To: Design
Subject: Kick-off, six-axis collaborative robot arm

Small factories want a robot that loads machines and assembles parts beside people, without a fence. We will build a six-axis collaborative arm and sell it through our dealers, who also install and repair it. Plan for 600 a year.

What it must do:
- Carry 5 kg at a reach of 919 mm, and hold it there without time limit.
- Turn at 150°/s on the first three axes and 180°/s on the last three. Travel is ±360°, or ±160° at the elbow.
- Return to a point within ±0.05 mm.
- Survive emergency stops that put 150 N on the tool flange.
- Notice a light push anywhere along the arm, and let an operator lead it by hand. The operator reads its state and teaches it at the tool end.
- On loss of power, hold its load with the tip sinking less than 3 mm. A trapped person must still be freed.

Where it works:
- Workshop air up to 45 °C, protection IP54, no cables outside the arm.
- 48 V from our existing cabinet, about 200 W on average.
- Tool flange to ISO 9409-1-50-4-M6.
- Our stand has a 200 mm top plate with four M8 threads on a 140 mm circle, and two 6 mm dowels on a 142 mm circle, midway between threads.
- No more than 26 kg, so that two fitters can lift it.

A dealer must reach the electronics without taking the arm apart, and exchange a complete joint with hand tools.

Works cost should stay under €7,000. We have turning and milling centres, sheet metal work, a paint line, electronics assembly and a clean assembly room. Regular suppliers cover plastics, rubber, foundry work, forging, extrusions, heat treatment, grinding, gears, bearings and motors.

---

**What the shoulder has to hold**

The worst pose is the arm stretched out level, with wrist 1 bent until the flange lies farthest out. The payload then hangs 422 + 335 + √(162² + 148²) = 976 mm from the shoulder axis and asks 5 × 9.81 × 0.976 = 48 Nm. My mass estimate for the links adds about 68 Nm, so the shoulder must hold 116 Nm without end. The elbow needs 53 Nm, and wrist 1 needs 19 Nm with the load's centre 100 mm off the flange.

In an emergency stop, 150 N at the flange plus the arm's weight gives 150 × 0.976 + 68 = 214 Nm at the shoulder.

**Three sizes of joint, links side by side**

One joint size for all six axes would be simplest to buy. But a shoulder-sized joint weighs some 3.2 kg more than a wrist-sized one. Three of them at about 0.8 m add 3 × 3.2 × 9.81 × 0.8 = 75 Nm, and the shoulder would need 190 Nm. Six different joints would suit the loads best and cost the most. I use three sizes: barrels of Ø120 for axes 1 and 2, Ø100 for the elbow and Ø82 for all three wrists.

A wrist whose axes meet in one point needs special housings. An offset wrist repeats one pipe elbow, and 422 + 335 + 162 mm gives the reach of 919. The links lie beside each other, so the forearm passes the upper arm. The wrist comes back into the upper arm's plane, which is what limits the elbow to ±160°.

**A drive that fills its barrel**

Each joint is one coaxial stack: torque sensor, output flange, gear, motor, brake, drive board. A strain wave gear at 101 to 1 gives the ratio in one stage with a free bore for wires. A planetary train of that ratio needs several stages and has backlash, which the repeatability can't afford.

The large gear unit is Ø110 in a Ø111 bore. Its motor gives 1.9 × 101 × 0.65 = 124.7 Nm at the joint, against 116. The elbow's drive gives 64 Nm, limited by the gear, against 53, and the wrists' 27 against 19. The ratings of the two larger motors hold in a housing at 80 °C. I estimate 35 W and 0.85 K/W at the shoulder, so 45 °C air gives 75 °C. That burns a hand in seconds, so after a minute of holding still the controller closes the shoulder's brake and lets the motor rest. In steady work it pauses the arm before its housing gets that hot, and how often it would has to be tested. In joints 1 and 2 an aluminium bridge carries the power stage's heat to the motor carrier.

At 150°/s the motor turns at 2,525 rpm and makes 37 V, or about 40 V with the drops under load. That fits the 48 V supply.

A cased gear of the wrist's size would be as wide as the Ø82 housing. The wrists therefore take the bare gear set and a slim 60 × 76 × 8 crossed roller bearing, held by a ring nut.

**Feeling a hand through a gear**

Reading torque from motor current costs nothing, but the gear and its seals lose 35%. At the shoulder that hides up to 192 × 0.35 = 67 Nm, or 69 N at the tip. So every joint gets a strain-gauged ring of hardened stainless steel between gear and neighbouring link. Its four spokes are thin across the torque and deep along the axis, so they bend under torque and resist tilt. An amplifier board sits beside the gauges.

Each joint also reads its output directly, at 19 bits. One count is 2π × 919 / 524,288 = 0.011 mm at full reach.

**Holding still without power**

A spring-applied brake on the motor shaft holds 1.8 × 101 = 182 Nm at the shoulder, 81 at the elbow and 30 at a wrist, at least one and a half times the load. A brake on the output would have to be a hundred times stronger. The coil of the motor-side brake dies into a 68 V clamp, so the brake closes in about 15 ms. In that time the tip falls about ½ × 9.81 × 0.015² = 1.1 mm. Two buttons under each joint's cover open it by hand, from the cabinet's supply or a 48 V battery at the base socket. Without either, a brake can only be slipped by force, so every arm is delivered with that battery, to be kept charged beside it.

**Wires that twist**

Slip rings would allow endless turning, but nobody asks for more than ±360°, and they add cost and wear. Loose fine-stranded wires run through a tube on the axis, with a bore of 13 mm, or 10 in the wrists. They are held beyond both ends. A full turn asks at most about 2,300°/m of the arm's AWG20, which bears 2,550, and 2,700 of the wrists' AWG22, which bears 2,990. How many turns they last has to be tested.

**Shells that open at the bend**

A large housing milled from solid starts as 120 × 147 × 150 mm, or 7.1 kg of aluminium, to leave 4 mm walls. Pressure die casting needs steel cores, which the ledge and lugs inside would trap, and its dies don't pay at 600 arms. Gravity casting in A356 on a sand core suits both shape and cost. The seats are then machined.

The upper arm is a cast tube, Ø110 to Ø92 with 4.5 mm walls. Even with a full 218 Nm brake stop at its thin end, the stress is 218,000 / 25,800 = 8.4 MPa against a yield of 165. Casting and stiffness set the wall.

The outer bend of every elbow comes off as a moulded PC-ABS cover on three or four screws. In each joint the drive board lies right behind it. Covers, running gaps and couplings are sealed with rubber.

**Couplings a dealer can undo**

Axial screws need a flange wider than the barrel or access from inside. I use a spigot in a socket with radial screws, twelve M4 at the large joints. A 218 Nm stop puts 218 / (12 × 0.055) = 330 N on each. A sprung stainless band covers their heads flush.

**Foot and tool end**

The foot is Ø164, with bolt pockets open to the outside so that a key reaches the M8 screws. The tool head carries the standard flange and a lobe with guide button and keypad. A display sits on its flank and a light ring behind it. It is milled from 6061, which avoids a casting tool but takes six set-ups.

**Building and repairing**

Each joint is built and tested on the bench: motor, bearing plate and gear enter the mouth, then flange and sensor. Brake and board go in from the cover side, and the harness is drawn through the tube. The arm is stacked from the base up. At each coupling below the head the wires are fed through, the spigot pushed home, the screws driven and the band sprung on, and the plugs joined under the covers or the base lid. Repair runs backwards.

**Check against the brief**

- Payload and reach: reach met, 919 mm; payload not shown. The shoulder has only 7% of lasting torque in hand, or 4% with the load's centre 100 mm off the flange, on estimated masses and gear losses. Both must be measured, and a shortfall needs a longer motor. The wrists' motors must still prove their rating in a warm housing.
- Speed: met on calculation, the three motor sizes making 37, 34 and 30 V of the 48. Only while it closes its last 10° is the elbow held to 10°/s, a shortfall that the buyer has yet to judge.
- Travel: met for each axis by itself, though in some poses the arm can hit itself or its stand, which the controller has to prevent. There are no hard stops, so the controller alone protects the wires. Both encoders read the same one full turn on, so a count of turns that outlasts a power loss, or a stop, must be worked out.
- Repeatability: to be tested. The encoder count leaves room.
- Emergency stop: to be tested. At the shoulder 214 Nm exceeds the large gear's repeated peak of 204, and at the elbow 109 Nm the medium one's 107, but not their momentary 369 and 191, so such stops must stay rare. How many the gears bear is to be worked out. The gear bearing's tilt rating is to be confirmed.
- Contact sensing and hand guiding: to be tested. For reading its state and teaching, the head has a display, keypad and guide button, which operators have yet to try.
- Power loss: not met on calculation, and to be tested. The 1.1 mm is only the fall before the brakes grip, and their slip while they stop the arm comes on top. Friction aside, it adds 1.1 × 116 / (182 − 116) = 1.9 mm and uses up the 3 mm, so a capacitor in the base must keep the motors holding until the brakes grip, and the stop circuit may cut them only then. The capacitor's size and place have to be worked out, as does that delay, and a way to keep its charge out of the dead cabinet that still lets braking current through to the resistor there. Freeing a trapped person isn't met either: the buttons lie behind screwed covers, and with no supply at all, slipping a brake takes roughly 290 N at the tip. The buttons must sit outside the covers, sealed and guarded, and their places on the drive boards and in the covers have to be worked out. The model that follows has neither the capacitor nor the outside buttons yet, and both hold up its release.
- 45 °C, IP54 and 200 W: to be tested.
- No outside cables and stand: met, with all wires inside and the foot's holes on 140 and 142 mm. The flange has the standard's threads, recess and pin hole, but the head's four screws notch its outer register. They must move inward unless the buyer accepts that.
- Mass: the budget is 21.5 kg and my tally of links comes to about 23, both under 26. To be weighed.
- Dealer repair: access met only for the six drive boards and, under the forearm's cover, the elbow's gauge board. The tool board needs the head off, and the plugs in the base need the arm off its stand. So does the base joint's gauge board. The tool joint's lies under the tool board, and the other three sit in the couplings, where a key's reach past the drive boards has to be tried. Any out of reach must move, unless the buyer counts them as part of the joint. May the head, on its four screws, count as the tool board's cover? Joint exchange to be tried.
- Cost: not costed, so the €7,000 isn't shown until every piece is priced. Repeated joints, bare wrist gears, gravity castings and twisting wires serve it. The milled head and the battery delivered with every arm work against it.

One more weak spot: at 160° of elbow the wrist passes the upper arm's collar by about 16 mm, which can trap a finger. Contact sensing has to cover that. The controller also lets the elbow close its last 10°, where it has to stop anyway, at no more than 10°/s. The wrist then comes in at about 335 × 0.175 = 59 mm/s, against 877 at full speed. The squeeze on a finger has to be tested.

design.py (build123d, millimetres) builds the pieces and their assembly, and ends with product, the parts list, where each made piece names the folder of its shop programs. Part 1 of 3:

FILE: design.py
"""Six-axis collaborative arm, 5 kg, 919 mm, with a torque sensor in every joint and a display in its head."""

import math
from collections import defaultdict
from functools import cache

from build123d import *


# ---- Axes
UPPER_ARM = 422  # axis 2 to axis 3
FOREARM = 335  # axis 3 to axis 4; with the 162 on to axis 6, the reach is 919
GAP = 1  # running gap between two links
POSE = {"base": -4, "shoulder": -31.5, "elbow": 59, "wrist 1": -9, "wrist 2": 5, "tool": 0}  # from upright; forward is plus
TRAVEL = {"base": 360, "shoulder": 360, "elbow": 160, "wrist 1": 360, "wrist 2": 360, "tool": 360}
RATIO = 101  # a 100 to 1 gear whose flexspline is held
EFFICIENCY = 0.65  # of a gear with its two seals
FEED = {"base": 4.2, "shoulder": 3.4, "elbow": 2.4, "wrist 1": 1.8, "wrist 2": 1.4, "tool": 1, "head": 0.6}  # mean amperes into each board

# ---- Screws and fits. Steel screws are class 12.9; all go in with thread locker, which also seals them.
PITCH = {2: 0.4, 2.5: 0.45, 3: 0.5, 4: 0.7, 6: 1, 10: 0.75, 12: 0.75, 20: 1.5, 77: 0.75}
CLEAR = {2.5: 2.9, 3: 3.4, 4: 4.5, 8: 9}
CAP_HEAD = {2.5: (4.5, 2), 3: (5.5, 2.5), 4: (7, 3)}  # ISO 4762: head, key
SUNK_HEAD = {3: (6.72, 2), 4: (8.96, 2.5)}  # ISO 10642: head, key
PLAY = 0.04  # off the diameter of a ground spigot or a bonded seat
ARM_PLAY = 0.08  # off the spigots of upper arm and forearm, which are not ground
PILOT, PILOT_PLAY = 2.5, 0.01  # length and play of the pilots that centre the wave generator: fine-turned to H7 on j6, drawn home by the screws
TIGHT = 0.01  # on the diameter of a bearing's journal: k5
SEAT_PLAY = 0.02  # on a bearing's seat: the front ring is bonded, the rear one slides under its wave washer
PIN_GRIP, SEAL_GRIP = 0.02, 0.2  # interference on the diameter
CORD, CORD_GAP = 1.5, 1.2  # O-rings are squeezed by a fifth
LEAD = 0.5  # lead-in chamfer

# ---- Coupling: a spigot in a socket, radial screws, a band over them
SOCKET_WALL, SOCKET_DEPTH = 5, 10
FLOOR_WIDTH, FLOOR_T = 4, 5  # the ledge that the spigot stops on
SCREW_LINE = 6  # from the socket's end
SCREW_SINK = 0.25  # heads lie below the band
KEY_D, KEY_L, KEY_OUT, KEYWAY, KEYWAY_END = 3, 6, 1, 3.2, 0.5  # the pin that clocks a coupling
SPIGOT_CORD, REBATE_W, REBATE_H = 1, 1.5, 0.8  # an O-ring at the spigot's end seals on that ledge
BAND_W, BAND_T = 10, 0.8
BAND_SPLIT = 0.6
GROOVE_W = BAND_W + 0.2
BAND_END = SCREW_LINE + GROOVE_W / 2
MARK_L, MARK_W, MARK_DEPTH, MARK_OFF = 10, 1.5, 0.5, 2  # zero marks on both sides of a running gap
MARK_VEE = 120  # of the engraved ones

# ---- Housings and covers
WALL = 4
THROAT = 10  # radius inside the bend
SEAT_T = 10  # the ring that the gear is screwed to
COVER_WALL = 2.5
SEAM = 0.4
SKIRT, GASKET_GAP, GASKET_T, GASKET_W = 1, 1.8, 2.4, 1.8  # a soft bead, bonded behind the cover's skirt and squeezed by a quarter
STOP_WALL = 1  # collars that carry the cover screws through the gasket
CONE_H = 0.9  # cones under the sleeves enter countersinks and wedge the cover against its gasket
SLEEVE_WALL, SLEEVE_FLOOR = 1.45, 2.2  # round the cover screws
LUG_W, LUG_H, BOSS_H, SPOT_D = 9, 8, 13, 10
COVER_THREAD = 9
DRAFT, SLEEVE_DRAFT = 1, 0.6

# ---- Inside every joint
SPOKES, SLOT, SPLINE_HOLES = 4, 5, 16  # torque sensor: a slot runs along each side of a spoke
FOIL_T, GAUGE_L, RELIEF_W, RELIEF_DEPTH = 0.2, 3, 8, 0.4
GAUGE_BOARD_R, GAUGE_BOARD_T, GAUGE_POST_H, GAUGE_POSTS = 18.5, 1, 5, [(0, 11.5), (0, -11.5)]
GAUGE_PLUGS = [(13, 142), (13, 220)]  # to the drive and from the gauges: radius, angle
RING_W, RING_H, RING_T, LIP_T, LIP_GRIP = 2.6, 4, 1, 0.7, 0.25  # gap ring: a greased lip seal
BEARINGS = {6807: (35, 47, 7), 6806: (30, 42, 7), 6707: (35, 44, 5), 6705: (25, 32, 4), 6702: (15, 21, 4), 6701: (12, 18, 4)}
BEARING_W, SEAL_W, TUBE_SEAL_W, WASHER_H = 7, 4, 3, 1
SNAP_T, SNAP_W, SNAP_GAP, SNAP_GROOVE, SNAP_DEPTH = 1.5, 2.3, 3, 1.6, 0.5  # snap rings SW 30 and SW 35, before the rotor's front bearing
HUB_THREAD, CARRIER_THREAD, SINK_THREAD, ANCHOR_THREAD = 6, 7.3, 6, 4.7
BRAKE_RIM, BRAKE_HOLE, BRAKE_SPACER = 1.2, 3.2, 6  # a rim on the motor carrier centres the brake
HUB_L, HUB_SCREWS = 11, 4  # wave generator on its shaft
STACK_PIN_L, STACK_PIN_HOLE = 16, 3.1  # a dowel in the housing clocks motor carrier, bearing plate and gear
TUBE_Z, MOUTH_ROUND, TIP_ROUND = 0.5, 0.8, 0.3  # the cable tube's shoulder, and the radii at the two ends of the wires' bore
TIP_L, TIP_ANGLE, TUBE_GUIDE = 2.2, 15, 0.3  # a cone leads the tube into its seal, and the wave generator's bore guides it with this gap
AIR_GAP, COIL_GAP = 0.6, 1  # round the rotor, and round the end windings
ROTOR_LEAD = 1  # lead-in chamfer of the rotor's bore
NOTCH_W = 7  # way out for the motor leads
MOTOR_LEAD, BRAKE_LEAD = -25, 22  # degrees from the side leg
POST_M, POST_H, STANDOFF_AF, POST_STUD, POST_RELIEF = 2.5, 8, 5, 5, 0.9  # posts and standoffs of the boards
POST_D, POST_SEAT, POST_TIP, POST_SLOT = 3, 2, 6.6, 3.6  # a post's fitted shank, its depths in the carrier, its slot in the board
BOARD_T = 1.6
SIGNALS, SENSOR, BRIDGE = "CANH CANL STO1 STO2 STO0", "+3V3 GND TORQUE REF", "+3V3 GND SG_P SG_N"  # pin by pin
READ_GAP, MOTOR_RING_H, OUTPUT_RING_H = 1.5, 5, 4  # encoder rings run 0.6 off their chips
RING_D, READ_R, RING_FLOOR = 35, 13.5, 1.2  # iC-MU150: 32 pairs of 1.5 mm poles on 30.6, the nonius on 23.4, the chip between them
SET_M, SET_L, SET_Z, SET_ANGLE, SET_RANGE = 2, 5, 2, 160, 0.3  # each ring is set to a feeler gauge and locked by a set screw
LEG_H, BRACKET_T, BRACKET_W, BRACKET_PAD, PAD_R, EYE_R = 7, 3, 5, 2, 3.2, 8.5  # cable bracket on its standoffs
HORN_X, HORN_T, HORN_FEET, HORN_NECK, HORN_HEAD, HORN_EAR = -4.5, 2.6, (5, 3), 3.5, 2, 2  # its tie posts
SHUT_OFF = 4  # degrees that their necks lean, as the mould's halves shut on each other there
ANCHOR_X, ANCHOR_FOOT, ANCHOR_L, ANCHOR_W, ANCHOR_T, ANCHOR_HOLES = 7.5, 11, 52, 16, 2, [(15, -4), (15, 4)]
SINK_W, SINK_T, SINK_TIP, SINK_M, SINK_SCREWS = 24, 3, 19, 3, [(-42.5, -6), (-42.5, 6)]  # heat bridge under the large joints' power stage
HEAT_PAD, HEAT_PAD_T, HEAT_PAD_GAP = (17, 22), 1.5, 1.2

# ---- Output bearing of the wrists. A cased size 17 gear is as wide as their housing, so they take the bare gear set and a slim bearing.
ROLLER_BORE, ROLLER_D, ROLLER_W = 60, 76, 8  # crossed roller bearing RA6008: 290 N m of tilt at rest, against 19 at work
SHOULDER_D, SHOULDER_T, SPLINE_HUB_BORE = 63.5, 1.5, 46  # a hub carries the inner ring and takes the output screws
RETAINER_T, RETAINER_NIP, RETAINER_SCREWS = 2.5, 0.1, 8  # a plate clamps the ring on that hub
NUT_M, NUT_BORE, NUT_L, NUT_RELIEF = 77, 71, 7, 1.5  # a ring nut clamps the outer ring in the housing
NUT_SLOTS, NUT_SLOT_W, NUT_SLOT_DEPTH = 4, 5, 1.5


class ArmTrain:
    """What joints 1 to 3 share"""
    family = "Arm"
    front, rear, steady = BEARINGS[6807], BEARINGS[6806], BEARINGS[6702]
    nested, trough_depth = True, 2  # the end windings lie round the bearings, in a dish of the bearing plate and a trough of the carrier
    tube, shaft_bore, seal_d, tube_seal_d = 15, 19, 42, 21
    hub_pcd, hub_m = 28, 3
    brake_d, brake_l, brake_pcd, brake_seat, flats = 72, 15, 64, 28, 26
    brake_grams = (310, 25)
    ring_seat, board_d, post_af = 25, 76, 6
    plugs = {"side power": (22, 30), "tube power": (22, 66), "motor": (27, MOTOR_LEAD), "brake": (32, BRAKE_LEAD), "sensor": (29, -94),
             "side signal": (32, 48), "tube signal": (29, -66)}  # J1 to J7: radius, angle
    poles = "GND +48V"  # of an XT30
    speed = 150


class WristTrain:
    """What joints 4 to 6 share"""
    family = "Wrist"
    front, rear, steady = BEARINGS[6806], BEARINGS[6705], BEARINGS[6701]
    nested, trough_depth = False, 0
    tube, shaft_bore, seal_d, tube_seal_d = 12, 14.5, 37, 16
    hub_pcd, hub_m = 23, 2.5
    brake_d, brake_l, brake_pcd, brake_seat, flats = 54, 14, 47, 24, 22
    brake_grams = (145, 14)
    ring_seat, board_d, post_af = 21, 62, 5
    plugs = {"side power": (24, 22), "tube power": (24, -51), "motor": (25, MOTOR_LEAD), "brake": (26.5, 47), "sensor": (25, -98),
             "side signal": (24.5, 70), "tube signal": (24.5, -75)}  # J1 to J7: radius, angle
    poles, inlet = "+48V GND", "INLET GND"  # J1, a Micro-Fit, lies ahead of the board's fuse; J2 behind it is a Nano-Fit, so they can't be swapped
    speed = 180


def stacked(j):
    """Works out where each part of a joint begins, from the housing's mouth inward, and what it gives without end."""
    j.spigot_r = j.r - SOCKET_WALL
    j.bore_r = j.spigot_r + 0.5
    j.z_spigot = -GAP - SOCKET_DEPTH
    j.z_flange = j.web - GAP
    j.z_spoke = j.z_flange - j.spoke_h
    j.z_gear = j.z_flange + j.plate_t
    j.z_race = j.z_gear + j.spline_l + 0.5
    j.z_rollers = j.z_gear + j.spline_l + SHOULDER_T
    j.z_hub = j.z_gear + 1.5
    j.z_shaft = j.z_hub + HUB_L
    j.z_plate = j.z_gear + j.gear_l
    j.z_brim = j.z_plate - PILOT - 1
    j.z_front = j.z_plate - j.front_off
    j.z_snap = j.z_front - SNAP_T
    j.z_nose = j.z_snap - 1 - SEAL_W
    j.z_seat = j.z_plate + 2 * j.plate_t
    j.z_stack = j.z_front + j.front[2] + j.stack_off
    j.z_carrier = min(j.z_plate + j.plate_t, j.z_stack - 0.5 - PILOT)  # the plate's pilot stops short of the stator
    j.z_dish = j.z_stack - j.coil - COIL_GAP
    j.z_coil_end = j.z_stack + j.stack + j.coil
    j.z_wall = j.z_coil_end + COIL_GAP
    j.z_rear = j.z_wall - j.trough_depth
    j.z_brake = j.z_rear + BEARING_W + WASHER_H + 1.5
    j.z_rim = j.z_brake + BRAKE_RIM
    j.z_board = j.z_brake + j.brake_l + POST_H
    j.z_ring = j.z_board - READ_GAP - MOTOR_RING_H
    j.z_shaft_end = j.z_board - READ_GAP - RING_FLOOR - SET_RANGE
    j.z_steady = j.z_ring - 1 - j.steady[2]
    j.z_top = j.z_board + BOARD_T
    j.z_tube_end = j.z_top + READ_GAP + OUTPUT_RING_H + TIP_L
    j.coil_r = (j.motor_d / 2 - j.rim + j.gap_d / 2 + 1.3) / 2
    j.notch_r = max(j.coil_r, j.rear[1] / 2 + 1.5 + NOTCH_W / 2)
    j.post_thread = j.z_brake - j.z_wall if j.nested else CARRIER_THREAD
    j.brim_d = j.gear_pcd - 8
    j.spoke_angle = 360 / j.coupling_n  # midway between two coupling screws
    j.rated = min(j.average, math.floor(j.motor_nm * RATIO * EFFICIENCY))
    j.peak = min(j.gear_peak, 2 * j.rated)
    j.amps = round(j.motor_amps * j.rated / (j.motor_nm * RATIO * EFFICIENCY), 1)
    return j


@stacked
class Large(ArmTrain):
    """Joints 1 and 2"""
    name = "Large"
    r, main, side, bend = 60, 90, 87, 17  # radius, mouth to corner, corner to socket's end, centre-line radius
    seam = (84, -20, 65, 150)  # level at z as far as x, then an arc up to x, z
    heel_screw, lug_screw, cover_m = (-42, 31), (45, 38), 3
    coupling_n, coupling_m = 12, 4
    web, plate_t = 6, 4
    hub_bore_r, root_r, lobe_r, window_r, spoke_w, spoke_h = 24, 33, 44, 49, 5, 11.5  # torque sensor
    size, gear_d, gear_l, gear_pcd, gear_n, gear_m, gear_screw = 25, 110, 34, 102, 12, 4, 40
    spline_d, spline_l, track_d, out_pcd, out_m, out_screw = 85, 12, 87.5, 77, 4, 16
    motor_d, stack, coil, gap_d, rotor_bore, rim, stack_off = 85, 30, 5.5, 63, 51, 2.2, 6
    carrier_d, trough_w, front_off = 93, 12, 7
    gear_grams, motor_grams = (95, 490, 275, 225, 200), (379, 175, 241)
    # Wound for 0.14 N m/A: at 150 degrees a second it makes 37 V, and takes about 40 V under rated torque
    motor_nm, motor_amps, average, gear_peak = 1.9, 13.5, 140, 204  # the last two are the gear's limits
    brake, brake_nm = "Arm brake", 1.8


@stacked
class Medium(ArmTrain):
    """Joint 3"""
    name = "Medium"
    r, main, side, bend = 50, 85, 75, 10
    seam = (78, -16, 53, 135)
    heel_screw, lug_screw, cover_m = (-37, 25), (32, 36), 3
    coupling_n, coupling_m = 8, 4
    web, plate_t = 5, 3
    hub_bore_r, root_r, lobe_r, window_r, spoke_w, spoke_h = 20.5, 26, 35, 40, 3.8, 10.5  # torque sensor
    size, gear_d, gear_l, gear_pcd, gear_n, gear_m, gear_screw = 20, 90, 29, 84, 12, 3, 35
    spline_d, spline_l, track_d, out_pcd, out_m, out_screw = 70, 8.5, 72.5, 62, 3, 14
    motor_d, stack, coil, gap_d, rotor_bore, rim, stack_off = 70, 22, 5, 51, 40, 2, 5.5
    carrier_d, trough_w, front_off = 77, 10, 5
    front = BEARINGS[6707]  # slim enough to lie inside the flexspline
    gear_grams, motor_grams = (60, 315, 180, 120, 120), (196, 110, 133)
    motor_nm, motor_amps, average, gear_peak = 1, 7.7, 64, 107
    brake, brake_nm = "Elbow brake", 0.8


@stacked
class Small(WristTrain):
    """Joints 4 to 6"""
    name = "Small"
    r, main, side, bend = 41, 88, 73, 9
    seam = (78, -20, 48, 129)
    heel_screw, lug_screw, cover_m = (-36, 0), (26, 28), 2.5
    coupling_n, coupling_m = 8, 3
    web, plate_t = 4, 3
    hub_bore_r, root_r, lobe_r, window_r, spoke_w, spoke_h = 14.5, 19.5, 29.8, 32, 2.8, 8  # torque sensor
    size, gear_d, gear_l, gear_pcd, gear_n, gear_m, gear_screw = 17, 72, 26.5, 66, 12, 3, 20
    spline_d, spline_l, track_d, out_pcd, out_m, out_screw = 60, 6.5, 67, 54, 3, 20
    motor_d, stack, coil, gap_d, rotor_bore, rim, stack_off = 50, 14, 4, 37, 28, 1.6, 5
    carrier_d, front_off = 57, 0.5
    gear_grams, motor_grams = (45, 50, 40, 62, 75), (70, 35, 52)
    motor_nm, motor_amps, average, gear_peak = 0.42, 4.4, 51, 70
    brake, brake_nm = "Wrist brake", 0.3


class Forearm:
    """The forearm casting: z from its socket's end, x along the arm"""
    r = Medium.r
    stub, top, under = 15, 115, 24  # the bend starts here; outer and inner face at the elbow
    oval = (58, 47.5, 42.5, 68.5)  # x, half width, half thickness, centre z
    tip = (FOREARM - Small.side, 37, 37, 62)
    fullness = (3.1, 1.1, 0.7)  # of the bend: outside, flank, throat
    draft = 2  # lets the cover leave its mould
    seam = (33, -50, 55, 111)
    heel_screw, lug_screw, cover_m = (-23, 29), (38, 25), 3
    bore_r = 29  # inside the spigot


# ---- Base
BASE_H, FOOT_R, FOOT_H, FLARE_R, FLARE_H, FLARE_BLEND = 89, 82, 11, 61.5, 39, 12
BASE_BORE_R, LEDGE_R, LEDGE_T = 55, 42, 6
FOOT_EDGE, POCKET_EDGE = 0.5, 0.35  # chamfer on the foot's rim; the bolt pockets' rims are broken on the mill
BOLT_PCD, BOLT_POCKET = 140, 16.5
DOWEL_D, DOWEL_DEPTH, DOWEL_PCD = 6, 7, 142
LID_D, LID_T, LID_SINK, LID_PCD, LID_THREAD, LID_SEAL = 128, 3, 3.5, 119, 7, 111
INLET_ANGLE, INLET_Z, INLET_FACE, INLET_SPOT, INLET_M = 45, 54, 59, 25, 20
EARTH_R, EARTH_ANGLE, EARTH_LUG = 47, 135, 0.8

# ---- Upper arm
ARM_L = UPPER_ARM - Large.side - Medium.side
ARM_R = (55, 46)  # at the shoulder, at the elbow
COLLAR_H, FLARE_L = 5, 11
SPIGOT_WALL, ARM_WALL = 7, 4.5
ARM_SEAM = 0.2

# ---- Head: z from the end of its socket, x toward the lobe, the display on +y
HEAD_R = Small.r
COLLAR_R, COLLAR_BORE, COLLAR_TOP, COLLAR_SEAL, INSULATOR_T = 39, 38, 18.5, 74, 0.5
GLAND_W = 2  # the light ring's flange lies between two like O-rings, one on the collar and one in the head
LIGHT_Z, LIGHT_T, LIGHT_IN = 1.5, 1.6, 34.7
HEAD_BACK, LOBE_BACK, PAD_TOP, HEAD_FACE, FLANGE_Z = 15, 24, 46, 54, 59
LOBE_X, LOBE_HALF, LOBE_CROWN, LOBE_CORNER, WAIST_R = 62, 36, 90, 14, 12
SLOPE_X, SLOPE = 42, 45  # the lobe thins toward its tip
PAD_HALF, PAD_Y, PAD_FLANK = 20, 41.5, 20
POCKET_R, POCKET_TOP, RIB_W, CORNER_R = 36, 43, 9, 5.5
RIB_R, RIB_ANGLES = 33, (30, 150, 210, 330)  # the head stands on four ribs, which centre it
HEAD_M, HEAD_SCREW_L, SCALLOP_D = 3, 40, 6.5  # a screw through each rib, sunk in the edge of the flange's register
HEAD_PIN_ANGLE, HEAD_PIN_HOLE = 221, 3.05
FLANGE_D, FLANGE_PCD, FLANGE_M, FLANGE_THREAD = 63, 50, 6, 9  # ISO 9409-1-50-4-M6
RECESS_D, RECESS_DEPTH, PIN_D, PIN_DEPTH = 31.5, 6, 6, 7  # ISO 9409-1-50-4-M6
WINDOW, WINDOW_T, WINDOW_Z, WINDOW_CORNER = (38, 28), 1, 30.5, 2
SCREEN, SCREEN_T, LEAD_HOLE = (33, 23), 2.5, 8
BUTTON_X, BUTTON_Z, BUTTON_D, BUTTON_M, BUTTON_DEPTH = 35, 38, 18, 12, 42
KEYPAD_UP, KEYPAD, KEYPAD_T, KEY_PITCH = 11, (16, 48), 1.5, 11  # on the slope
KEY_LEAD_X, KEY_LEAD_D, KEY_LEAD_DEPTH = -3, 7, 18
PORT_Z, PORT_M, PORT_SPOT, PORT_FACE = 31, 10, 14, 40
TOOL_BOARD_R, TOOL_BOARD_PCD, GROMMET_HOLE, GROMMET_BORE = 35, 46, 10, 2.2
TOOL_POWER_PLUG, TOOL_SIGNAL_PLUG = (-3.5, -13), (6, -13)
TOOL_PLUGS = {"Tool socket": ((-13, 0), "+24V GND DI1 DI2 DO1 DO2 RS485A RS485B"), "Display": ((0, 16), "+3V3 GND SCK MOSI CS DC RESET"),
              "Guide button": ((13, 6), "GUIDE GND"), "Keypad": ((13, -4), "KEY1 KEY2 KEY3 KEY4 GND")}

UP = (Align.CENTER, Align.CENTER, Align.MIN)
DOWN = (Align.CENTER, Align.CENTER, Align.MAX)
FLIP = Rot(180, 0, 0)


# ======== Sketches and tools

def polar(r, angle, z=0):
    return (r * math.cos(math.radians(angle)), r * math.sin(math.radians(angle)), z)


def circle_of(pcd, n, z=0, start=0):
    return [polar(pcd / 2, start + k * 360 / n, z) for k in range(n)]


def chamfered(points):
    """An outline of (r, z) corners; a third number breaks that corner."""
    out = []
    for before, p, after in zip(points[-1:] + points, points, points[1:] + points[:1]):
        for q in (before, after) if len(p) > 2 else (None,):
            t = p[2] / math.dist(p[:2], q[:2]) if q else 0
            out.append((p[0] + t * (q[0] - p[0]), p[1] + t * (q[1] - p[1])) if q else p)
    return out


def section(points):
    """Half a section through the Z axis, to be revolved."""
    with BuildSketch(Plane.XZ) as half:
        with BuildLine():
            Polyline(*chamfered(points), close=True)
        make_face()
    return half.sketch


def ring(r0, r1, z0, z1):
    return section([(r0, z0), (r1, z0), (r1, z1), (r0, z1)])


def drill_depth(m, depth):
    return depth + 3 * PITCH[m]


@cache
def tapped(m, depth):
    """A blind tapped hole, down from z = 0."""
    core = (m - PITCH[m]) / 2
    with BuildPart() as hole:
        revolve(section([(0, 0), (m / 2, 0), (m / 2, -depth), (core, -depth), (core, -drill_depth(m, depth)), (0, -drill_depth(m, depth))]))
    return hole.part


def drilled(d, depth):
    """A blind hole with its drill point, down from z = 0."""
    return turned([(0, 0), (d / 2, 0), (d / 2, -depth), (0, -depth - d / 2 * math.tan(math.radians(20)))])


def radial(r, angle, z):
    """A place on a barrel, its Z axis pointing outward."""
    return Rot(0, 0, angle) * Pos(r, 0, z) * Rot(0, 90, 0)


def coupling_angles(j):
    return [(k + 0.5) * 360 / j.coupling_n for k in range(j.coupling_n)]


@cache
def socket_cut(j, outer):
    """What is machined out of a socket that ends on z = 0 and opens toward +Z; the screws sit at radius outer."""
    head, hole, bore = SUNK_HEAD[j.coupling_m][0] / 2 + SCREW_SINK + 0.2, CLEAR[j.coupling_m] / 2, j.spigot_r
    with BuildPart() as cut:
        revolve(section([(0, -SOCKET_DEPTH), (bore, -SOCKET_DEPTH), (bore, -LEAD), (bore + 2 * LEAD, LEAD), (0, LEAD)]))
        with BuildSketch(Plane.XY.offset(LEAD)):
            SlotCenterPoint((bore - 1, 0), (bore + KEYWAY_END, 0), KEYWAY)
        extrude(amount=-LEAD - SCREW_LINE - KEY_D + 1)
        with Locations([radial(outer + 0.2, a, -SCREW_LINE) for a in coupling_angles(j)]):
            Cylinder(hole, SOCKET_WALL, align=DOWN)
            Cone(hole, head, head - hole, align=DOWN)
    return cut.part


def band_groove(j, middle):
    return ring(j.r - BAND_T, j.r + 1, middle - GROOVE_W / 2, middle + GROOVE_W / 2)


@cache
def spigot_holes(j):
    """The tapped holes and the pin hole of a spigot."""
    with BuildPart() as holes:
        with Locations([radial(j.spigot_r + 1, a, -SCREW_LINE) for a in coupling_angles(j)]):
            Cylinder(j.coupling_m / 2, SPIGOT_WALL + 2, align=DOWN)
        with Locations(radial(j.spigot_r + 1, 0, -SCREW_LINE)):
            Cylinder((KEY_D - PIN_GRIP) / 2, SPIGOT_WALL + 2, align=DOWN)
    return holes.part


def spigot_end(j, z, sense=1, stock=0, play=ARM_PLAY):
    """The outer corner of a spigot that ends on z: the O-ring's rebate and the lead-in."""
    r, step = j.spigot_r - play / 2 + stock, z + sense * REBATE_H
    return [(j.spigot_r - REBATE_W, z), (j.spigot_r - REBATE_W, step), (r - 0.3 - stock, step), (r, step + sense * (0.3 + stock))]


def zero_mark(place, r, start):
    """A tick on the flank of a barrel, from start along its axis."""
    with BuildPart() as mark:
        with BuildSketch(Plane.XZ.offset(r - MARK_DEPTH)):
            with Locations((0, start + MARK_OFF + MARK_L / 2)):
                SlotOverall(MARK_L, MARK_W, rotation=90)
        extrude(amount=2 * MARK_DEPTH)
    return place * mark.part


def zero_marks(j):
    """Cast on both flanks: at a housing's mouth, and behind the band of a socket."""
    ends = [(Pos(), BAND_END)] if j is Forearm else [(Pos(), 0), (port(j) * FLIP, BAND_END)]
    return [zero_mark(end * Rot(0, 0, side), j.r, start) for end, start in ends for side in (0, 180)]


@cache
def engraved_mark(length):
    """A V groove along X, down from z = 0."""
    half, run = 2 * MARK_DEPTH * math.tan(math.radians(MARK_VEE / 2)), length - MARK_W
    with BuildPart() as mark:
        with BuildSketch(Plane.YZ):
            Polygon((0, -MARK_DEPTH), (half, MARK_DEPTH), (-half, MARK_DEPTH), align=None)
        extrude(amount=run / 2, both=True)
        for side in (1, -1):
            end = Pos(side * run / 2, 0) * Rot(0, 0, -side * 90)
            revolve(end * section([(0, -MARK_DEPTH), (half, MARK_DEPTH), (0, MARK_DEPTH)]), end.z_axis, 180)
    return mark.part


def tool_housing_marks():
    """At zero the wrist's last bend stands square to the one before it, so its marks lie in the plane of the bend."""
    return [end * radial(Small.r, side, BAND_END + MARK_OFF + MARK_L / 2) for end in (Pos(), port(Small) * FLIP) for side in (0, 180)]


def stack_pin(j, z=0):
    return polar(j.gear_pcd / 2, 180 + 180 / j.gear_n, z)


def port(j):
    """The end of a housing's side leg, Z outward."""
    return Pos(j.side, 0, j.main) * Rot(0, 90, 0)


# ======== The skin

QUARTER = (1, math.sqrt(0.5), 1)  # weights of a quarter circle


@cache
def elbow(j, inset=0, start=0, stop=0):
    """A pipe elbow, inset from the skin: up Z from start, round the corner, along X to stop past the socket's end."""
    r, turn = j.r - inset, j.main - j.bend
    with BuildPart() as main_leg:
        with BuildSketch(Plane.XY.offset(start)):
            Circle(r)
        extrude(amount=turn - start)
        split(bisect_by=Plane((0, 0, turn), z_dir=(r + THROAT - j.bend, 0, r)), keep=Keep.BOTTOM)
    with BuildPart() as side_leg:
        with BuildSketch(Plane((j.bend, 0, j.main), x_dir=(0, 0, -1), z_dir=(1, 0, 0))):
            Circle(r)
        extrude(amount=j.side + stop - j.bend)
        split(bisect_by=Plane((j.bend, 0, j.main), z_dir=(r, 0, r + THROAT - j.bend)), keep=Keep.TOP)
    faces = [f for leg in (main_leg, side_leg) for f in leg.faces() if f.geom_type == GeomType.CYLINDER or len(f.edges()) == 1]
    heel = Edge.make_three_point_arc((0, -r, turn), (-r, 0, turn), (0, r, turn))
    faces.append(Face.revolve(heel, 90, Axis((j.bend, 0, turn), (0, 1, 0))))
    for y in (r, -r):  # the throat's blend passes into the centre line's radius toward the flanks
        net = [[(h, w, j.main - h - k), (h, w, j.main - h), (h + k, w, j.main - h)] for h, w, k in ((0, y, j.bend), (r, y, THROAT), (r, 0, THROAT))]
        faces.append(Face.make_bezier_surface(net, [[a * b for b in QUARTER] for a in QUARTER]))
    return Solid(Shell(faces)).fix()


@cache
def forearm_body(inset=0, start=0, stop=0):
    """The forearm, inset from its skin: a round stub, a full bend into an oval, and a taper to the round tip."""
    f, faces = Forearm, []
    r, corner = f.r - inset, (f.top - f.under) / 2 - inset
    t = stop / (f.tip[0] - f.oval[0])
    tip = [b + t * (b - a) for a, b in zip(f.oval, f.tip)]
    for across in (1, -1):
        for inward in (1, -1):
            net, weights = [], []
            for (u, v), w in zip(((0, across), (inward, across), (inward, 0)), QUARTER):
                ovals = [(x, v * (a - inset), z - u * (b - inset)) for x, a, b, z in (f.oval, tip)]
                knee = (f.top + f.under) / 2 - u * corner
                drafted = r - (knee - f.stub) * math.tan(math.radians(f.draft))
                net.append([(u * r, v * r, f.stub), (u * drafted, v * drafted, knee), *ovals])
                weights.append([w, w * f.fullness[u + 1], w, w])
            faces.append(Face.make_bezier_surface([row[:3] for row in net], [row[:3] for row in weights]))
            faces.append(Face.make_bezier_surface([row[2:] for row in net], [row[2:] for row in weights]))
    faces.append(Face(Wire([face.edges().sort_by(Axis.X)[-1] for face in faces[1::2]])))
    faces += Solid.make_cylinder(r, f.stub - start, Plane.XY.offset(start)).faces().sort_by(Axis.Z)[:2]
    return Solid(Shell(faces)).fix()


def skin(j, inset=0):
    return forearm_body(inset) if j is Forearm else elbow(j, inset)


def seam_radius(j):
    level, x0, x1, z1 = j.seam
    return ((x1 - x0) ** 2 + (z1 - level) ** 2) / (2 * (z1 - level))


def seam_height(j, x):
    level, x0 = j.seam[:2]
    return level + seam_radius(j) - math.sqrt(seam_radius(j) ** 2 - max(x - x0, 0) ** 2)


@cache
def above_seam(j, lift=0):
    """All that lies on the cover's side of the seam, by more than lift."""
    (level, x0, *_), big = j.seam, seam_radius(j)
    with BuildPart() as above:
        with BuildSketch(Plane.XZ):
            with BuildLine():
                RadiusArc((x0, level + lift), (x0 + big - lift, level + big), lift - big)
                Polyline((x0 + big - lift, level + big), (x0 + big - lift, 300), (-200, 300), (-200, level + lift), (x0, level + lift))
            make_face()
        extrude(amount=200, both=True)
    return above.part


def cover_screws(j):
    """The cover screws: x, y, the height of their seat on the casting, and whether the seat is part of the rim."""
    lug = lambda x: math.floor(seam_height(j, x - SPOT_D / 2)) - 2
    in_rim = j is not Forearm
    (hx, hy), (lx, ly) = j.heel_screw, j.lug_screw
    return [(hx, y, j.seam[0] if in_rim else lug(hx), in_rim) for y in sorted({hy, -hy})] + [(lx, y, lug(lx), False) for y in (-ly, ly)]


def head_seat(z):
    return z + SLEEVE_FLOOR + GASKET_GAP


def well_d(j):
    return CAP_HEAD[j.cover_m][0] + 1


def cone_r(j):
    return well_d(j) / 2 + 0.25


def ear(x, y, z, width, outward):
    """A round-ended tongue from a screw to the wall: straight out from the axis, or along Y."""
    angle = math.degrees(math.atan2(y, x if outward else 0))
    with BuildSketch(Plane.XY.offset(z)) as tongue:
        with Locations(Pos(x, y) * Rot(0, 0, angle) * Pos(15, 0)):
            SlotCenterToCenter(30, width)
    return tongue.sketch


def spot(x, y, z, width):
    with BuildSketch(Plane.XY.offset(z)) as disc:
        with Locations((x, y)):
            Circle(width / 2)
    return disc.sketch


@cache
def cover_lugs(j):
    with BuildPart() as lugs:
        for x, y, z, in_rim in cover_screws(j):
            if in_rim:
                extrude(ear(x, y, z - BOSS_H, LUG_W, True), amount=BOSS_H + 1.5)
            else:
                extrude(ear(x, y, z - LUG_H, LUG_W, False), amount=LUG_H + 1)
    return lugs.part


@cache
def cover_threads(j):
    with BuildPart() as holes:
        for x, y, z, in_rim in cover_screws(j):
            with Locations((x, y, z)):
                if in_rim:
                    add(tapped(j.cover_m, COVER_THREAD))
                else:
                    Cylinder(SPOT_D / 2, 1.5, align=UP)
                    Cone(1, cone_r(j), cone_r(j) - 1, align=DOWN)
                    Cylinder(j.cover_m / 2, LUG_H + 0.5, align=DOWN)
    return holes.part


@cache
def housing_room(j):
    """The cast hollow behind the gear's seat."""
    with BuildPart() as room:
        add(elbow(j, WALL, 0, -SOCKET_DEPTH - FLOOR_T))
        Cylinder(j.r, j.z_seat + SEAT_T, align=UP, mode=Mode.SUBTRACT)
        add(cover_lugs(j), mode=Mode.SUBTRACT)
    return room.part


def mouth_r(j):
    return j.spigot_r + RING_W


def gear_bore(j, thread_r=NUT_M / 2):
    """From the mouth inward: the gap ring's recess, the gear's bore, the carrier's pilot. A wrist also has the nut's thread, and two seats
    in line: the output bearing's centres the circular spline, and the bearing plate's the wave generator."""
    mouth, pilot, back = mouth_r(j), j.carrier_d / 2, RING_H - GAP + 0.2
    steps = [(j.bore_r, back), (j.bore_r, j.z_seat)]
    if j is Small:
        seat, start, stop = (ROLLER_D + PILOT_PLAY) / 2, j.z_rollers + LEAD, j.z_rollers + ROLLER_W
        steps = [(thread_r, back), (thread_r, start - NUT_RELIEF), (seat, start), (seat, stop), (j.bore_r, stop), (j.bore_r, j.z_plate),
                 (j.gear_d / 2, j.z_plate + LEAD), (j.gear_d / 2, j.z_seat)]
    return [(mouth + LEAD, 0), (mouth, LEAD), (mouth, back), *steps, (pilot + LEAD, j.z_seat), (pilot, j.z_seat + LEAD), (pilot, j.z_seat + SEAT_T + 1)]


@cache
def plain_housing(j):
    with BuildPart() as part:
        add(elbow(j))
        add(housing_room(j), mode=Mode.SUBTRACT)
        add(above_seam(j), mode=Mode.SUBTRACT)
        revolve(section([(0, 0), *gear_bore(j), (0, j.z_seat + SEAT_T + 1)]), mode=Mode.SUBTRACT)
        if j is Small:
            revolve(ring(j.bore_r, mouth_r(j), j.z_rollers + LEAD - NUT_RELIEF, j.z_rollers + LEAD), mode=Mode.SUBTRACT)
        with Locations(circle_of(j.gear_pcd, j.gear_n, j.z_seat)):
            Cylinder(j.gear_m / 2, SEAT_T + 1, align=UP, mode=Mode.SUBTRACT)
        with Locations(stack_pin(j, j.z_seat)):
            Cylinder((KEY_D - PIN_GRIP) / 2, SEAT_T + 1, align=UP, mode=Mode.SUBTRACT)
        with Locations(port(j)):
            Cylinder(j.spigot_r - FLOOR_WIDTH, SOCKET_DEPTH + FLOOR_T + 1, align=DOWN, mode=Mode.SUBTRACT)
        revolve(port(j) * band_groove(j, -SCREW_LINE), port(j).z_axis, mode=Mode.SUBTRACT)
        with Locations(port(j)):
            add(socket_cut(j, j.r - BAND_T), mode=Mode.SUBTRACT)
        add(cover_threads(j), mode=Mode.SUBTRACT)
    return part.part


def housing(j):
    with BuildPart() as part:
        add(plain_housing(j))
        add(zero_marks(j), mode=Mode.SUBTRACT)
    return part.part


def make_large_housing():
    return housing(Large)


def make_medium_housing():
    return housing(Medium)


def make_small_housing():
    return housing(Small)


def make_tool_housing():
    """The small housing with a second band at its mouth, behind the light ring, and zero marks of its own."""
    with BuildPart() as part:
        add(plain_housing(Small))
        revolve(band_groove(Small, SCREW_LINE), mode=Mode.SUBTRACT)
        with Locations(tool_housing_marks()):
            add(engraved_mark(MARK_L), mode=Mode.SUBTRACT)
    return part.part


@cache
def cover_wells(j, more=0):
    """The drafted wells that the cover screws are sunk in."""
    with BuildPart() as wells:
        for x, y, z, in_rim in cover_screws(j):
            floor, width = head_seat(z) - more, well_d(j) + 2 * more
            breaks_out = in_rim and math.hypot(x, y) + well_d(j) / 2 > j.r - COVER_WALL
            extrude(ear(x, y, floor, width, True) if breaks_out else spot(x, y, floor, width), amount=90, taper=-SLEEVE_DRAFT)
    return wells.part


@cache
def cover(j):
    sleeve, free = well_d(j) + 2 * SLEEVE_WALL, [s for s in cover_screws(j) if not s[3]]
    with BuildPart() as room:
        add(skin(j, COVER_WALL))
        for x, y, z, in_rim in cover_screws(j):
            if in_rim:
                extrude(ear(x, y, z, sleeve, True), amount=70, taper=-SLEEVE_DRAFT, mode=Mode.SUBTRACT)
    with BuildPart() as rebate:
        add(skin(j, SKIRT))
        add(above_seam(j, GASKET_GAP), mode=Mode.SUBTRACT)
    with BuildPart() as below:
        Box(700, 300, 380)
        add(above_seam(j, SEAM), mode=Mode.SUBTRACT)
        add(rebate.part)
        add(room.part)
        for x, y, z, _ in free:
            extrude(spot(x, y, z, sleeve), amount=90, taper=-SLEEVE_DRAFT, mode=Mode.SUBTRACT)
        with Locations([s[:3] for s in free]):
            Cone(cone_r(j) - PLAY - CONE_H, cone_r(j) - PLAY, CONE_H, align=DOWN, mode=Mode.SUBTRACT)
        for x, y, z, in_rim in cover_screws(j):
            if in_rim:
                extrude(spot(x, y, z, CLEAR[j.cover_m] + 2 * STOP_WALL), amount=GASKET_GAP + 1, mode=Mode.SUBTRACT)
    with BuildPart() as part:
        add(skin(j))
        add(below.part, mode=Mode.SUBTRACT)
        add(cover_wells(j), mode=Mode.SUBTRACT)
        with Locations([s[:3] for s in cover_screws(j)]):
            Cylinder(CLEAR[j.cover_m] / 2, 8, mode=Mode.SUBTRACT)
    return part.part


def make_large_cover():
    return cover(Large)


def make_medium_cover():
    return cover(Medium)


def make_small_cover():
    return cover(Small)


def make_elbow_cover():
    return cover(Forearm)


@cache
def gasket(j):
    with BuildPart() as opening:
        add(skin(j, SKIRT + 0.1 + GASKET_W))
        for x, y, z, in_rim in cover_screws(j):
            if in_rim:
                extrude(ear(x, y, z - 1, well_d(j) + 2 * SLEEVE_WALL - 0.6, True), amount=GASKET_T + 1, mode=Mode.SUBTRACT)
    with BuildPart() as part:
        add(skin(j, SKIRT + 0.1))
        add(above_seam(j, GASKET_GAP - GASKET_T), mode=Mode.INTERSECT)
        add(above_seam(j, GASKET_GAP), mode=Mode.SUBTRACT)
        add(opening.part, mode=Mode.SUBTRACT)
        with Locations([s[:3] for s in cover_screws(j)]):
            Cylinder(CLEAR[j.cover_m] / 2 + STOP_WALL + 0.1, 2 * GASKET_T, mode=Mode.SUBTRACT)
    return part.part


def make_large_gasket():
    return gasket(Large)


def make_medium_gasket():
    return gasket(Medium)


def make_small_gasket():
    return gasket(Small)


def make_elbow_gasket():
    return gasket(Forearm)


def band_angle(j):
    return 360 - math.degrees(BAND_SPLIT / j.r)


def band(j):
    """A split ring that springs into the groove over a coupling's screws."""
    with BuildPart() as part:
        revolve(ring(j.r - BAND_T, j.r, -BAND_W / 2, BAND_W / 2), revolution_arc=band_angle(j))
    return part.part


def make_large_band():
    return band(Large)


def make_medium_band():
    return band(Medium)


def make_small_band():
    return band(Small)


# ======== Base, upper arm, forearm

INLET = radial(INLET_FACE, INLET_ANGLE, INLET_Z)
LEDGE_Z = BASE_H - SOCKET_DEPTH - LEDGE_T
BASE_MARK_R, BASE_MARK_Z = Large.r + 0.3, BASE_H - BAND_END - MARK_L - 2 * MARK_OFF


def base_section(stock=0):
    """The base as cast, with stock on both ends."""
    neck = BASE_H - BAND_END
    with BuildSketch(Plane.XZ) as half:
        with BuildLine():
            Polyline((BASE_BORE_R, -stock), (FOOT_R, -stock), (FOOT_R - 0.4, FOOT_H), (FLARE_R, FLARE_H), (Large.r, neck), (Large.r - 0.2, BASE_H + stock),
                     (Large.spigot_r - 2, BASE_H + stock), (Large.spigot_r - 2.5, LEDGE_Z + LEDGE_T + stock), (LEDGE_R, LEDGE_Z + LEDGE_T + stock),
                     (LEDGE_R + 0.3, LEDGE_Z), (BASE_BORE_R - 1.5, LEDGE_Z), close=True)
        make_face()
        fillet(half.vertices().sort_by_distance((FLARE_R, FLARE_H))[0], FLARE_BLEND)
        fillet(half.vertices().sort_by_distance((FOOT_R, FOOT_H))[0], 2)
    return half.sketch


def make_base():
    with BuildPart() as part:
        revolve(base_section())
        chamfer(part.edges().group_by(Axis.Z)[0].sort_by(SortBy.RADIUS)[-1], FOOT_EDGE)
        revolve(band_groove(Large, BASE_H - SCREW_LINE), mode=Mode.SUBTRACT)
        with Locations((0, 0, BASE_H)):
            add(socket_cut(Large, Large.r - BAND_T), mode=Mode.SUBTRACT)
        add(zero_mark(Pos(), BASE_MARK_R, BASE_MARK_Z), mode=Mode.SUBTRACT)
        Cylinder(LID_D / 2 + 0.3, LID_SINK, align=UP, mode=Mode.SUBTRACT)
        Cylinder(LID_SEAL / 2 + CORD, LID_SINK + CORD_GAP, align=UP, mode=Mode.SUBTRACT)
        with BuildSketch(Plane.XY.offset(FOOT_H + 1)):
            with PolarLocations(BOLT_PCD / 2 + 10, 4):
                SlotCenterToCenter(20, BOLT_POCKET)
        extrude(amount=FLARE_H, mode=Mode.SUBTRACT)
        with Locations(circle_of(BOLT_PCD, 4)):
            Cylinder(CLEAR[8] / 2, FOOT_H + 1, align=UP, mode=Mode.SUBTRACT)
        with Locations(circle_of(DOWEL_PCD, 2, start=45)):
            Cylinder(DOWEL_D / 2, DOWEL_DEPTH, align=UP, mode=Mode.SUBTRACT)
        with Locations([Pos(p) * FLIP for p in circle_of(LID_PCD, 4, LID_SINK, 45)]):
            add(tapped(3, LID_THREAD), mode=Mode.SUBTRACT)
        with Locations(INLET):
            Cylinder(INLET_SPOT / 2, 5, align=UP, mode=Mode.SUBTRACT)
            Cylinder(INLET_M / 2, 10, align=DOWN, mode=Mode.SUBTRACT)
        with Locations(polar(EARTH_R, EARTH_ANGLE, LEDGE_Z)):
            Cylinder(4 / 2, LEDGE_T, align=UP, mode=Mode.SUBTRACT)
    return part.part


def make_base_lid():
    with BuildPart() as part:
        Cylinder(LID_D / 2, LID_T, align=UP)
        with Locations(circle_of(LID_PCD, 4, LID_T, 45)):
            CounterSinkHole(CLEAR[3] / 2, SUNK_HEAD[3][0] / 2, counter_sink_angle=90)
    return part.part


ARM_ENDS = ((Large, Pos()), (Medium, Pos(0, 0, ARM_L) * FLIP))


def upper_arm_section(stock=0):
    """The tapered tube with its flared collars and spigots; stock lies on what is turned."""
    with BuildSketch(Plane.XZ) as half:
        with BuildLine():
            joints = []
            for j, r, z, way in ((Large, ARM_R[0], 0, 1), (Medium, ARM_R[1], ARM_L, -1)):
                spigot, bore, end = j.spigot_r - ARM_PLAY / 2 + stock, j.spigot_r - SPIGOT_WALL, z - way * (SOCKET_DEPTH + stock)
                shoulder, flare = z + way * (ARM_SEAM - stock), (r, z + way * FLARE_L)
                inside, lip = (r - ARM_WALL, z + way * (FLARE_L + 4)), (j.r - 1.5, z + way * COLLAR_H)
                corner = [(spigot - LEAD, end), (spigot, end + way * LEAD)] if stock else spigot_end(j, end, way)
                Polyline(inside, (bore, z + way * COLLAR_H), (bore, end - way * stock), *corner,
                         (spigot, shoulder - way * stock), (j.r, shoulder), (j.r, z + way * (COLLAR_H - 2)))
                TangentArc((j.r, z + way * (COLLAR_H - 2)), lip, tangent=(0, way))
                TangentArc(flare, lip, tangent=(way * (ARM_R[0] - ARM_R[1]), -way * (ARM_L - 2 * FLARE_L)))
                joints.append((inside, flare))
            for a, b in zip(*joints):
                Line(a, b)
        make_face()
    return half.sketch


def make_upper_arm():
    with BuildPart() as part:
        revolve(upper_arm_section())
        for j, end in ARM_ENDS:
            with Locations(end):
                add(spigot_holes(j), mode=Mode.SUBTRACT)
    return part.part


WRIST_END = Pos(Forearm.tip[0], 0, Forearm.tip[3]) * Rot(0, 90, 0) * FLIP


@cache
def forearm_room():
    with BuildPart() as room:
        add(forearm_body(WALL, SOCKET_DEPTH + FLOOR_T - 1, -WALL))
        add(cover_lugs(Forearm), mode=Mode.SUBTRACT)
    return room.part


def make_forearm():
    spigot = [(0, 1), (0, -SOCKET_DEPTH), *spigot_end(Small, -SOCKET_DEPTH), (Small.spigot_r - ARM_PLAY / 2, 1)]
    with BuildPart() as part:
        add(forearm_body(0, 0, -ARM_SEAM))
        revolve(WRIST_END * section(spigot), WRIST_END.z_axis)
        add(forearm_room(), mode=Mode.SUBTRACT)
        add(above_seam(Forearm), mode=Mode.SUBTRACT)
        with Locations(WRIST_END):
            Cylinder(Forearm.bore_r, 3 * SOCKET_DEPTH, mode=Mode.SUBTRACT)
            add(spigot_holes(Small), mode=Mode.SUBTRACT)
        Cylinder(Medium.spigot_r - FLOOR_WIDTH, SOCKET_DEPTH + FLOOR_T - 0.5, align=UP, mode=Mode.SUBTRACT)
        revolve(band_groove(Medium, SCREW_LINE), mode=Mode.SUBTRACT)
        with Locations(FLIP):
            add(socket_cut(Medium, Medium.r - BAND_T), mode=Mode.SUBTRACT)
        add(cover_threads(Forearm), mode=Mode.SUBTRACT)
        add(zero_marks(Forearm), mode=Mode.SUBTRACT)
    return part.part


# ======== Made pieces of a joint, each where it lies from the housing's mouth

def output_bolts(j, z=0):
    """Three of the circular spline's holes lie under each lobe of the sensor; the fourth is under a spoke."""
    holes = circle_of(j.out_pcd, SPLINE_HOLES, z, j.spoke_angle)
    return [p for k, p in enumerate(holes) if k % (SPLINE_HOLES // SPOKES)]

def sensor_outline(j, stock=0):
    """stock: left on the spigot, the bore and the gear side for grinding."""
    outer, inner, bore, face = j.spigot_r - PLAY / 2 + stock, j.window_r + 0.2, j.hub_bore_r - stock, j.z_flange + stock
    return [(inner, j.z_spigot, 0.3), *spigot_end(j, j.z_spigot, stock=stock, play=PLAY), (outer, face, 0.3 + 2 * stock), (bore, face, 0.3 + 2 * stock),
            (bore, j.z_spoke), (inner, j.z_spoke)]


def slot_ends(j):
    """The centres of a slot's two ends, beside a spoke that lies along X."""
    y = (j.spoke_w + SLOT) / 2
    return [(math.sqrt(r ** 2 - y ** 2), y) for r in (j.root_r + SLOT / 2, j.window_r - SLOT / 2)]


def torque_sensor(j):
    """The rim hangs on four thin, deep spokes, which bend under torque and are stiff against tilt; the hub's lobes lie between them."""
    (x0, y), (x1, _) = slot_ends(j)
    first = math.degrees(math.atan2(y, x1))
    quarters = [Rot(0, 0, j.spoke_angle + k * 360 / SPOKES) for k in range(SPOKES)]
    with BuildPart() as part:
        revolve(section(sensor_outline(j)))
        for inner, top in ((j.root_r, -GAP), (j.lobe_r, j.z_flange)):  # room for the screw heads, and the gap round the lobes
            with BuildSketch(Plane.XY.offset(j.z_spoke)):
                Circle(j.window_r)
                Circle(inner, mode=Mode.SUBTRACT)
                with Locations(quarters):
                    Polygon((0, -y), (x1, -y), polar(j.r, -first)[:2], polar(j.r, first)[:2], (x1, y), (0, y), align=None, mode=Mode.SUBTRACT)
            extrude(amount=top - j.z_spoke, mode=Mode.SUBTRACT)
        with BuildSketch(Plane.XY.offset(j.z_spoke)):
            with Locations([quarter * Pos((x0 + x1) / 2, side * y) for quarter in quarters for side in (1, -1)]):
                SlotCenterToCenter(x1 - x0, SLOT)
        extrude(amount=j.spoke_h, mode=Mode.SUBTRACT)
        with Locations(output_bolts(j)):
            Hole(CLEAR[j.out_m] / 2)
        with Locations((0, 0, -GAP)):
            add(spigot_holes(j), mode=Mode.SUBTRACT)
    return part.part


def make_large_torque_sensor():
    return torque_sensor(Large)


def make_medium_torque_sensor():
    return torque_sensor(Medium)


def make_small_torque_sensor():
    return torque_sensor(Small)


def flange_outline(j):
    """On the gear side a recess clears the heads of the wave generator's screws."""
    pilot, spline, tube, recess = j.hub_bore_r - PILOT_PLAY / 2, j.spline_d / 2, j.tube / 2, (j.hub_pcd + CAP_HEAD[j.hub_m][0]) / 2 + 0.5
    lip, floor = j.z_gear + PILOT, j.z_hub - j.hub_m - 0.6
    return [(tube - 1, -GAP), (pilot, -GAP, 0.3), (pilot, j.z_flange), (spline + 1.5, j.z_flange, 0.3), (spline + 1.5, lip, 0.3),
            (spline, lip, 0.3), (spline, j.z_gear), (recess, j.z_gear), (recess, floor), (tube, floor, 0.3), (tube, TUBE_Z), (tube - 1, TUBE_Z)]


def flange_threads(j):
    """Those that go through, which a screw always shuts, and the blind ones: the shoulder has no anchor, and grease lies behind the flange."""
    return [[(x, y, -GAP) for x, y in spots] for spots in (GAUGE_POSTS + ANCHOR_HOLES * (j is Medium), ANCHOR_HOLES * (j is Large))]


def bore_mouth(part, end):
    return part.edges().filter_by(GeomType.CIRCLE).group_by(Axis.Z)[end].sort_by(SortBy.RADIUS)[0]


def output_flange(j):
    through, blind = flange_threads(j)
    with BuildPart() as part:
        revolve(section(flange_outline(j)))
        fillet(bore_mouth(part, 0), MOUTH_ROUND)
        with BuildSketch(Plane.XY.offset(j.z_flange)):  # grooves keep the sensor's spokes free
            with PolarLocations(j.root_r + 1 + j.r / 2, SPOKES, j.spoke_angle):
                SlotCenterToCenter(j.r, RELIEF_W)
        extrude(amount=RELIEF_DEPTH, mode=Mode.SUBTRACT)
        with Locations(output_bolts(j)):
            Hole(CLEAR[j.out_m] / 2)
        with Locations(through):
            Hole(POST_M / 2)
        for spot in blind:
            with Locations(Pos(spot) * FLIP):
                add(tapped(POST_M, ANCHOR_THREAD), mode=Mode.SUBTRACT)
    return part.part


def make_large_output_flange():
    return output_flange(Large)


def make_medium_output_flange():
    return output_flange(Medium)


def make_small_output_flange():
    return output_flange(Small)


def spline_hub_outline():
    """A lip centres the circular spline; behind it lie the bearing's shoulder and journal."""
    j, bore, journal = Small, SPLINE_HUB_BORE / 2, (ROLLER_BORE + TIGHT) / 2
    face, end = j.z_rollers - SHOULDER_T, j.z_rollers + ROLLER_W - RETAINER_NIP
    return [(bore, face, 0.3), (j.spline_d / 2, face), (j.spline_d / 2, face - PILOT, 0.3), (SHOULDER_D / 2, face - PILOT, 0.3),
            (SHOULDER_D / 2, j.z_rollers), (journal, j.z_rollers), (journal, end, LEAD), (bore, end, 0.3)]


def retainer_screws(z=0):
    """Midway between the circular spline's holes."""
    return circle_of(Small.out_pcd, RETAINER_SCREWS, z, Small.spoke_angle + 180 / SPLINE_HOLES)


def make_small_spline_hub():
    with BuildPart() as part:
        revolve(section(spline_hub_outline()))
        with Locations(output_bolts(Small) + retainer_screws()):
            Hole(Small.out_m / 2)
    return part.part


def retainer_outline():
    face = Small.z_rollers + ROLLER_W
    return [(SPLINE_HUB_BORE / 2, face, 0.2), (SHOULDER_D / 2, face, 0.2), (SHOULDER_D / 2, face + RETAINER_T), (SPLINE_HUB_BORE / 2, face + RETAINER_T)]


def make_small_bearing_retainer():
    with BuildPart() as part:
        revolve(section(retainer_outline()))
        with Locations(retainer_screws(Small.z_rollers + ROLLER_W + RETAINER_T)):
            CounterSinkHole(CLEAR[Small.out_m] / 2, SUNK_HEAD[Small.out_m][0] / 2, counter_sink_angle=90)
    return part.part


def ring_nut_outline():
    """The crown with the spanner's slots stays under the thread's root."""
    face, crown = Small.z_rollers - NUT_L, NUT_M / 2 - PITCH[NUT_M]
    return [(NUT_BORE / 2, face), (crown, face), (crown, face + NUT_SLOT_DEPTH), (NUT_M / 2, face + NUT_SLOT_DEPTH),
            (NUT_M / 2, Small.z_rollers, LEAD), (NUT_BORE / 2, Small.z_rollers, 0.3)]


def make_small_ring_nut():
    with BuildPart() as part:
        revolve(section(ring_nut_outline()))
        with BuildSketch(Plane.XY.offset(Small.z_rollers - NUT_L)):
            with PolarLocations(NUT_BORE / 2, NUT_SLOTS):
                Rectangle(NUT_M - NUT_BORE, NUT_SLOT_W)
        extrude(amount=NUT_SLOT_DEPTH, mode=Mode.SUBTRACT)
    return part.part


def tube_outline(j, stock=0):
    """stock: ground off after hardening; the seal runs on it."""
    bore, outside = j.tube / 2 - 1, (j.tube - SEAT_PLAY) / 2 + stock
    tip = outside - TIP_L * math.tan(math.radians(TIP_ANGLE))
    return [(bore, TUBE_Z), (outside, TUBE_Z, 0.3 + stock), (outside, j.z_tube_end - TIP_L), (tip, j.z_tube_end), (bore, j.z_tube_end)]


def cable_tube(j):
    with BuildPart() as part:
        revolve(section(tube_outline(j)))
        fillet(bore_mouth(part, -1), TIP_ROUND)
    return part.part


def make_large_cable_tube():
    return cable_tube(Large)


def make_medium_cable_tube():
    return cable_tube(Medium)


def make_small_cable_tube():
    return cable_tube(Small)


def gap_ring_outline(j):
    """Bonded on the sensor's rim; the lip leans outward and wipes the housing's mouth."""
    inner, tip, back = j.spigot_r, mouth_r(j) + LIP_GRIP, RING_H - GAP
    return [(inner, -GAP), (inner + RING_T, -GAP), (inner + RING_T, back - 2 * LIP_T), (tip - LIP_T, LEAD + 0.2), (tip, LEAD + 0.2),
            (tip, LEAD + 0.5), (inner + RING_T, back), (inner, back)]


def gap_ring(j):
    with BuildPart() as part:
        revolve(section(gap_ring_outline(j)))
    return part.part


def make_large_gap_ring():
    return gap_ring(Large)


def make_medium_gap_ring():
    return gap_ring(Medium)


def make_small_gap_ring():
    return gap_ring(Small)


def plate_outline(j):
    seal, seat, brim, stator = j.seal_d / 2, (j.front[1] + SEAT_PLAY) / 2, (j.brim_d - PILOT_PLAY) / 2, (j.motor_d + PLAY - PILOT_PLAY) / 2
    lip, back, edge = seal - 0.6, j.z_carrier + PILOT, (j.gear_d - PILOT_PLAY * (j is Small)) / 2
    nose, dish = (j.front[1] / 2 if j.nested else seal) + 2, j.motor_d / 2 - j.rim + COIL_GAP
    motor_side = [(dish, back), (dish, j.z_dish, LEAD), (seat, j.z_dish, 0.3)] if j.nested else [(seat, back, 0.3)]
    return [(seal, j.z_nose, 0.3), (nose, j.z_nose, 0.3), (nose, j.z_plate - PILOT), (brim, j.z_plate - PILOT, 0.3), (brim, j.z_plate),
            (edge, j.z_plate, 0.3), (edge, j.z_carrier, 0.3), (stator, j.z_carrier), (stator, back, 0.3),
            *motor_side, (seat, j.z_front), (lip, j.z_front), (lip, j.z_nose + SEAL_W), (seal, j.z_nose + SEAL_W)]


def stack_holes(j):
    """For the gear's screws and the dowel."""
    with BuildPart() as holes:
        with Locations(circle_of(j.gear_pcd, j.gear_n)):
            Cylinder(CLEAR[j.gear_m] / 2, j.z_seat, align=UP)
        with Locations(stack_pin(j)):
            Cylinder(STACK_PIN_HOLE / 2, j.z_seat, align=UP)
    return holes.part


def bearing_plate(j):
    with BuildPart() as part:
        revolve(section(plate_outline(j)))
        add(stack_holes(j), mode=Mode.SUBTRACT)
    return part.part


def make_large_bearing_plate():
    return bearing_plate(Large)


def make_medium_bearing_plate():
    return bearing_plate(Medium)


def make_small_bearing_plate():
    return bearing_plate(Small)


def carrier_outline(j):
    stator, seat, outer, stop = (j.motor_d + PLAY) / 2, (j.rear[1] + SEAT_PLAY) / 2, (j.carrier_d - PLAY) / 2, j.z_stack + j.stack
    floor, rim, edge = j.z_rear + j.rear[2] + WASHER_H, (j.brake_d + PLAY) / 2, (j.gear_d - LEAD * (j is Small)) / 2
    return [(stator, j.z_carrier, 0.3), (edge, j.z_carrier, 0.3), (edge, j.z_seat, 0.3), (outer, j.z_seat), (outer, j.z_rim, LEAD),
            (rim, j.z_rim, 0.3), (rim, j.z_brake), (seat - 2.5, j.z_brake), (seat - 2.5, floor), (seat, floor), (seat, j.z_rear, LEAD),
            (j.motor_d / 2 - 1, j.z_rear), (j.motor_d / 2 - 1, stop), (stator, stop)]


def trough_r(j):
    """The middle of the trough, whose outer side runs on from the carrier's bore."""
    return j.motor_d / 2 - 1 - j.trough_w / 2


def post_spots(j, z=0):
    return circle_of(j.brake_pcd, 3, z)


def bridge_screws(j, up=0):
    return [(x, y, j.z_rim + up) for x, y in SINK_SCREWS if j is Large]


def motor_carrier(j):
    with BuildPart() as part:
        revolve(section(carrier_outline(j)))
        add(stack_holes(j), mode=Mode.SUBTRACT)
        if j.nested:
            revolve(ring(trough_r(j) - j.trough_w / 2, trough_r(j) + j.trough_w / 2, j.z_rear, j.z_wall), mode=Mode.SUBTRACT)
        with Locations(post_spots(j, j.z_brake)):
            add(tapped(POST_M, j.post_thread), mode=Mode.SUBTRACT)
            Cylinder(POST_D / 2, POST_SEAT + LEAD, align=DOWN, mode=Mode.SUBTRACT)
        for spot in bridge_screws(j):
            with Locations(spot):
                add(tapped(SINK_M, SINK_THREAD), mode=Mode.SUBTRACT)
        extrude(ear(*polar(j.notch_r, MOTOR_LEAD, j.z_coil_end), NOTCH_W, True), amount=j.z_rim - j.z_coil_end, mode=Mode.SUBTRACT)
    return part.part


def make_large_motor_carrier():
    return motor_carrier(Large)


def make_medium_motor_carrier():
    return motor_carrier(Medium)


def make_small_motor_carrier():
    return motor_carrier(Small)


def post_ends(j):
    """Each end of a post, from the hexagon outward: its shoulder, the end of its fitted part, its tip."""
    return (0, -j.brake_l - POST_SEAT, -j.brake_l - POST_TIP), (POST_H, POST_H + BOARD_T - 0.2, POST_H + POST_STUD)


def post_end_outline(shoulder, step, tip):
    fitted = (POST_D - SEAT_PLAY) / 2
    return [(0, tip), (POST_M / 2, tip, 0.3), (POST_M / 2, step), (fitted, step - math.copysign(0.25, tip)), (fitted, shoulder), (0, shoulder)]
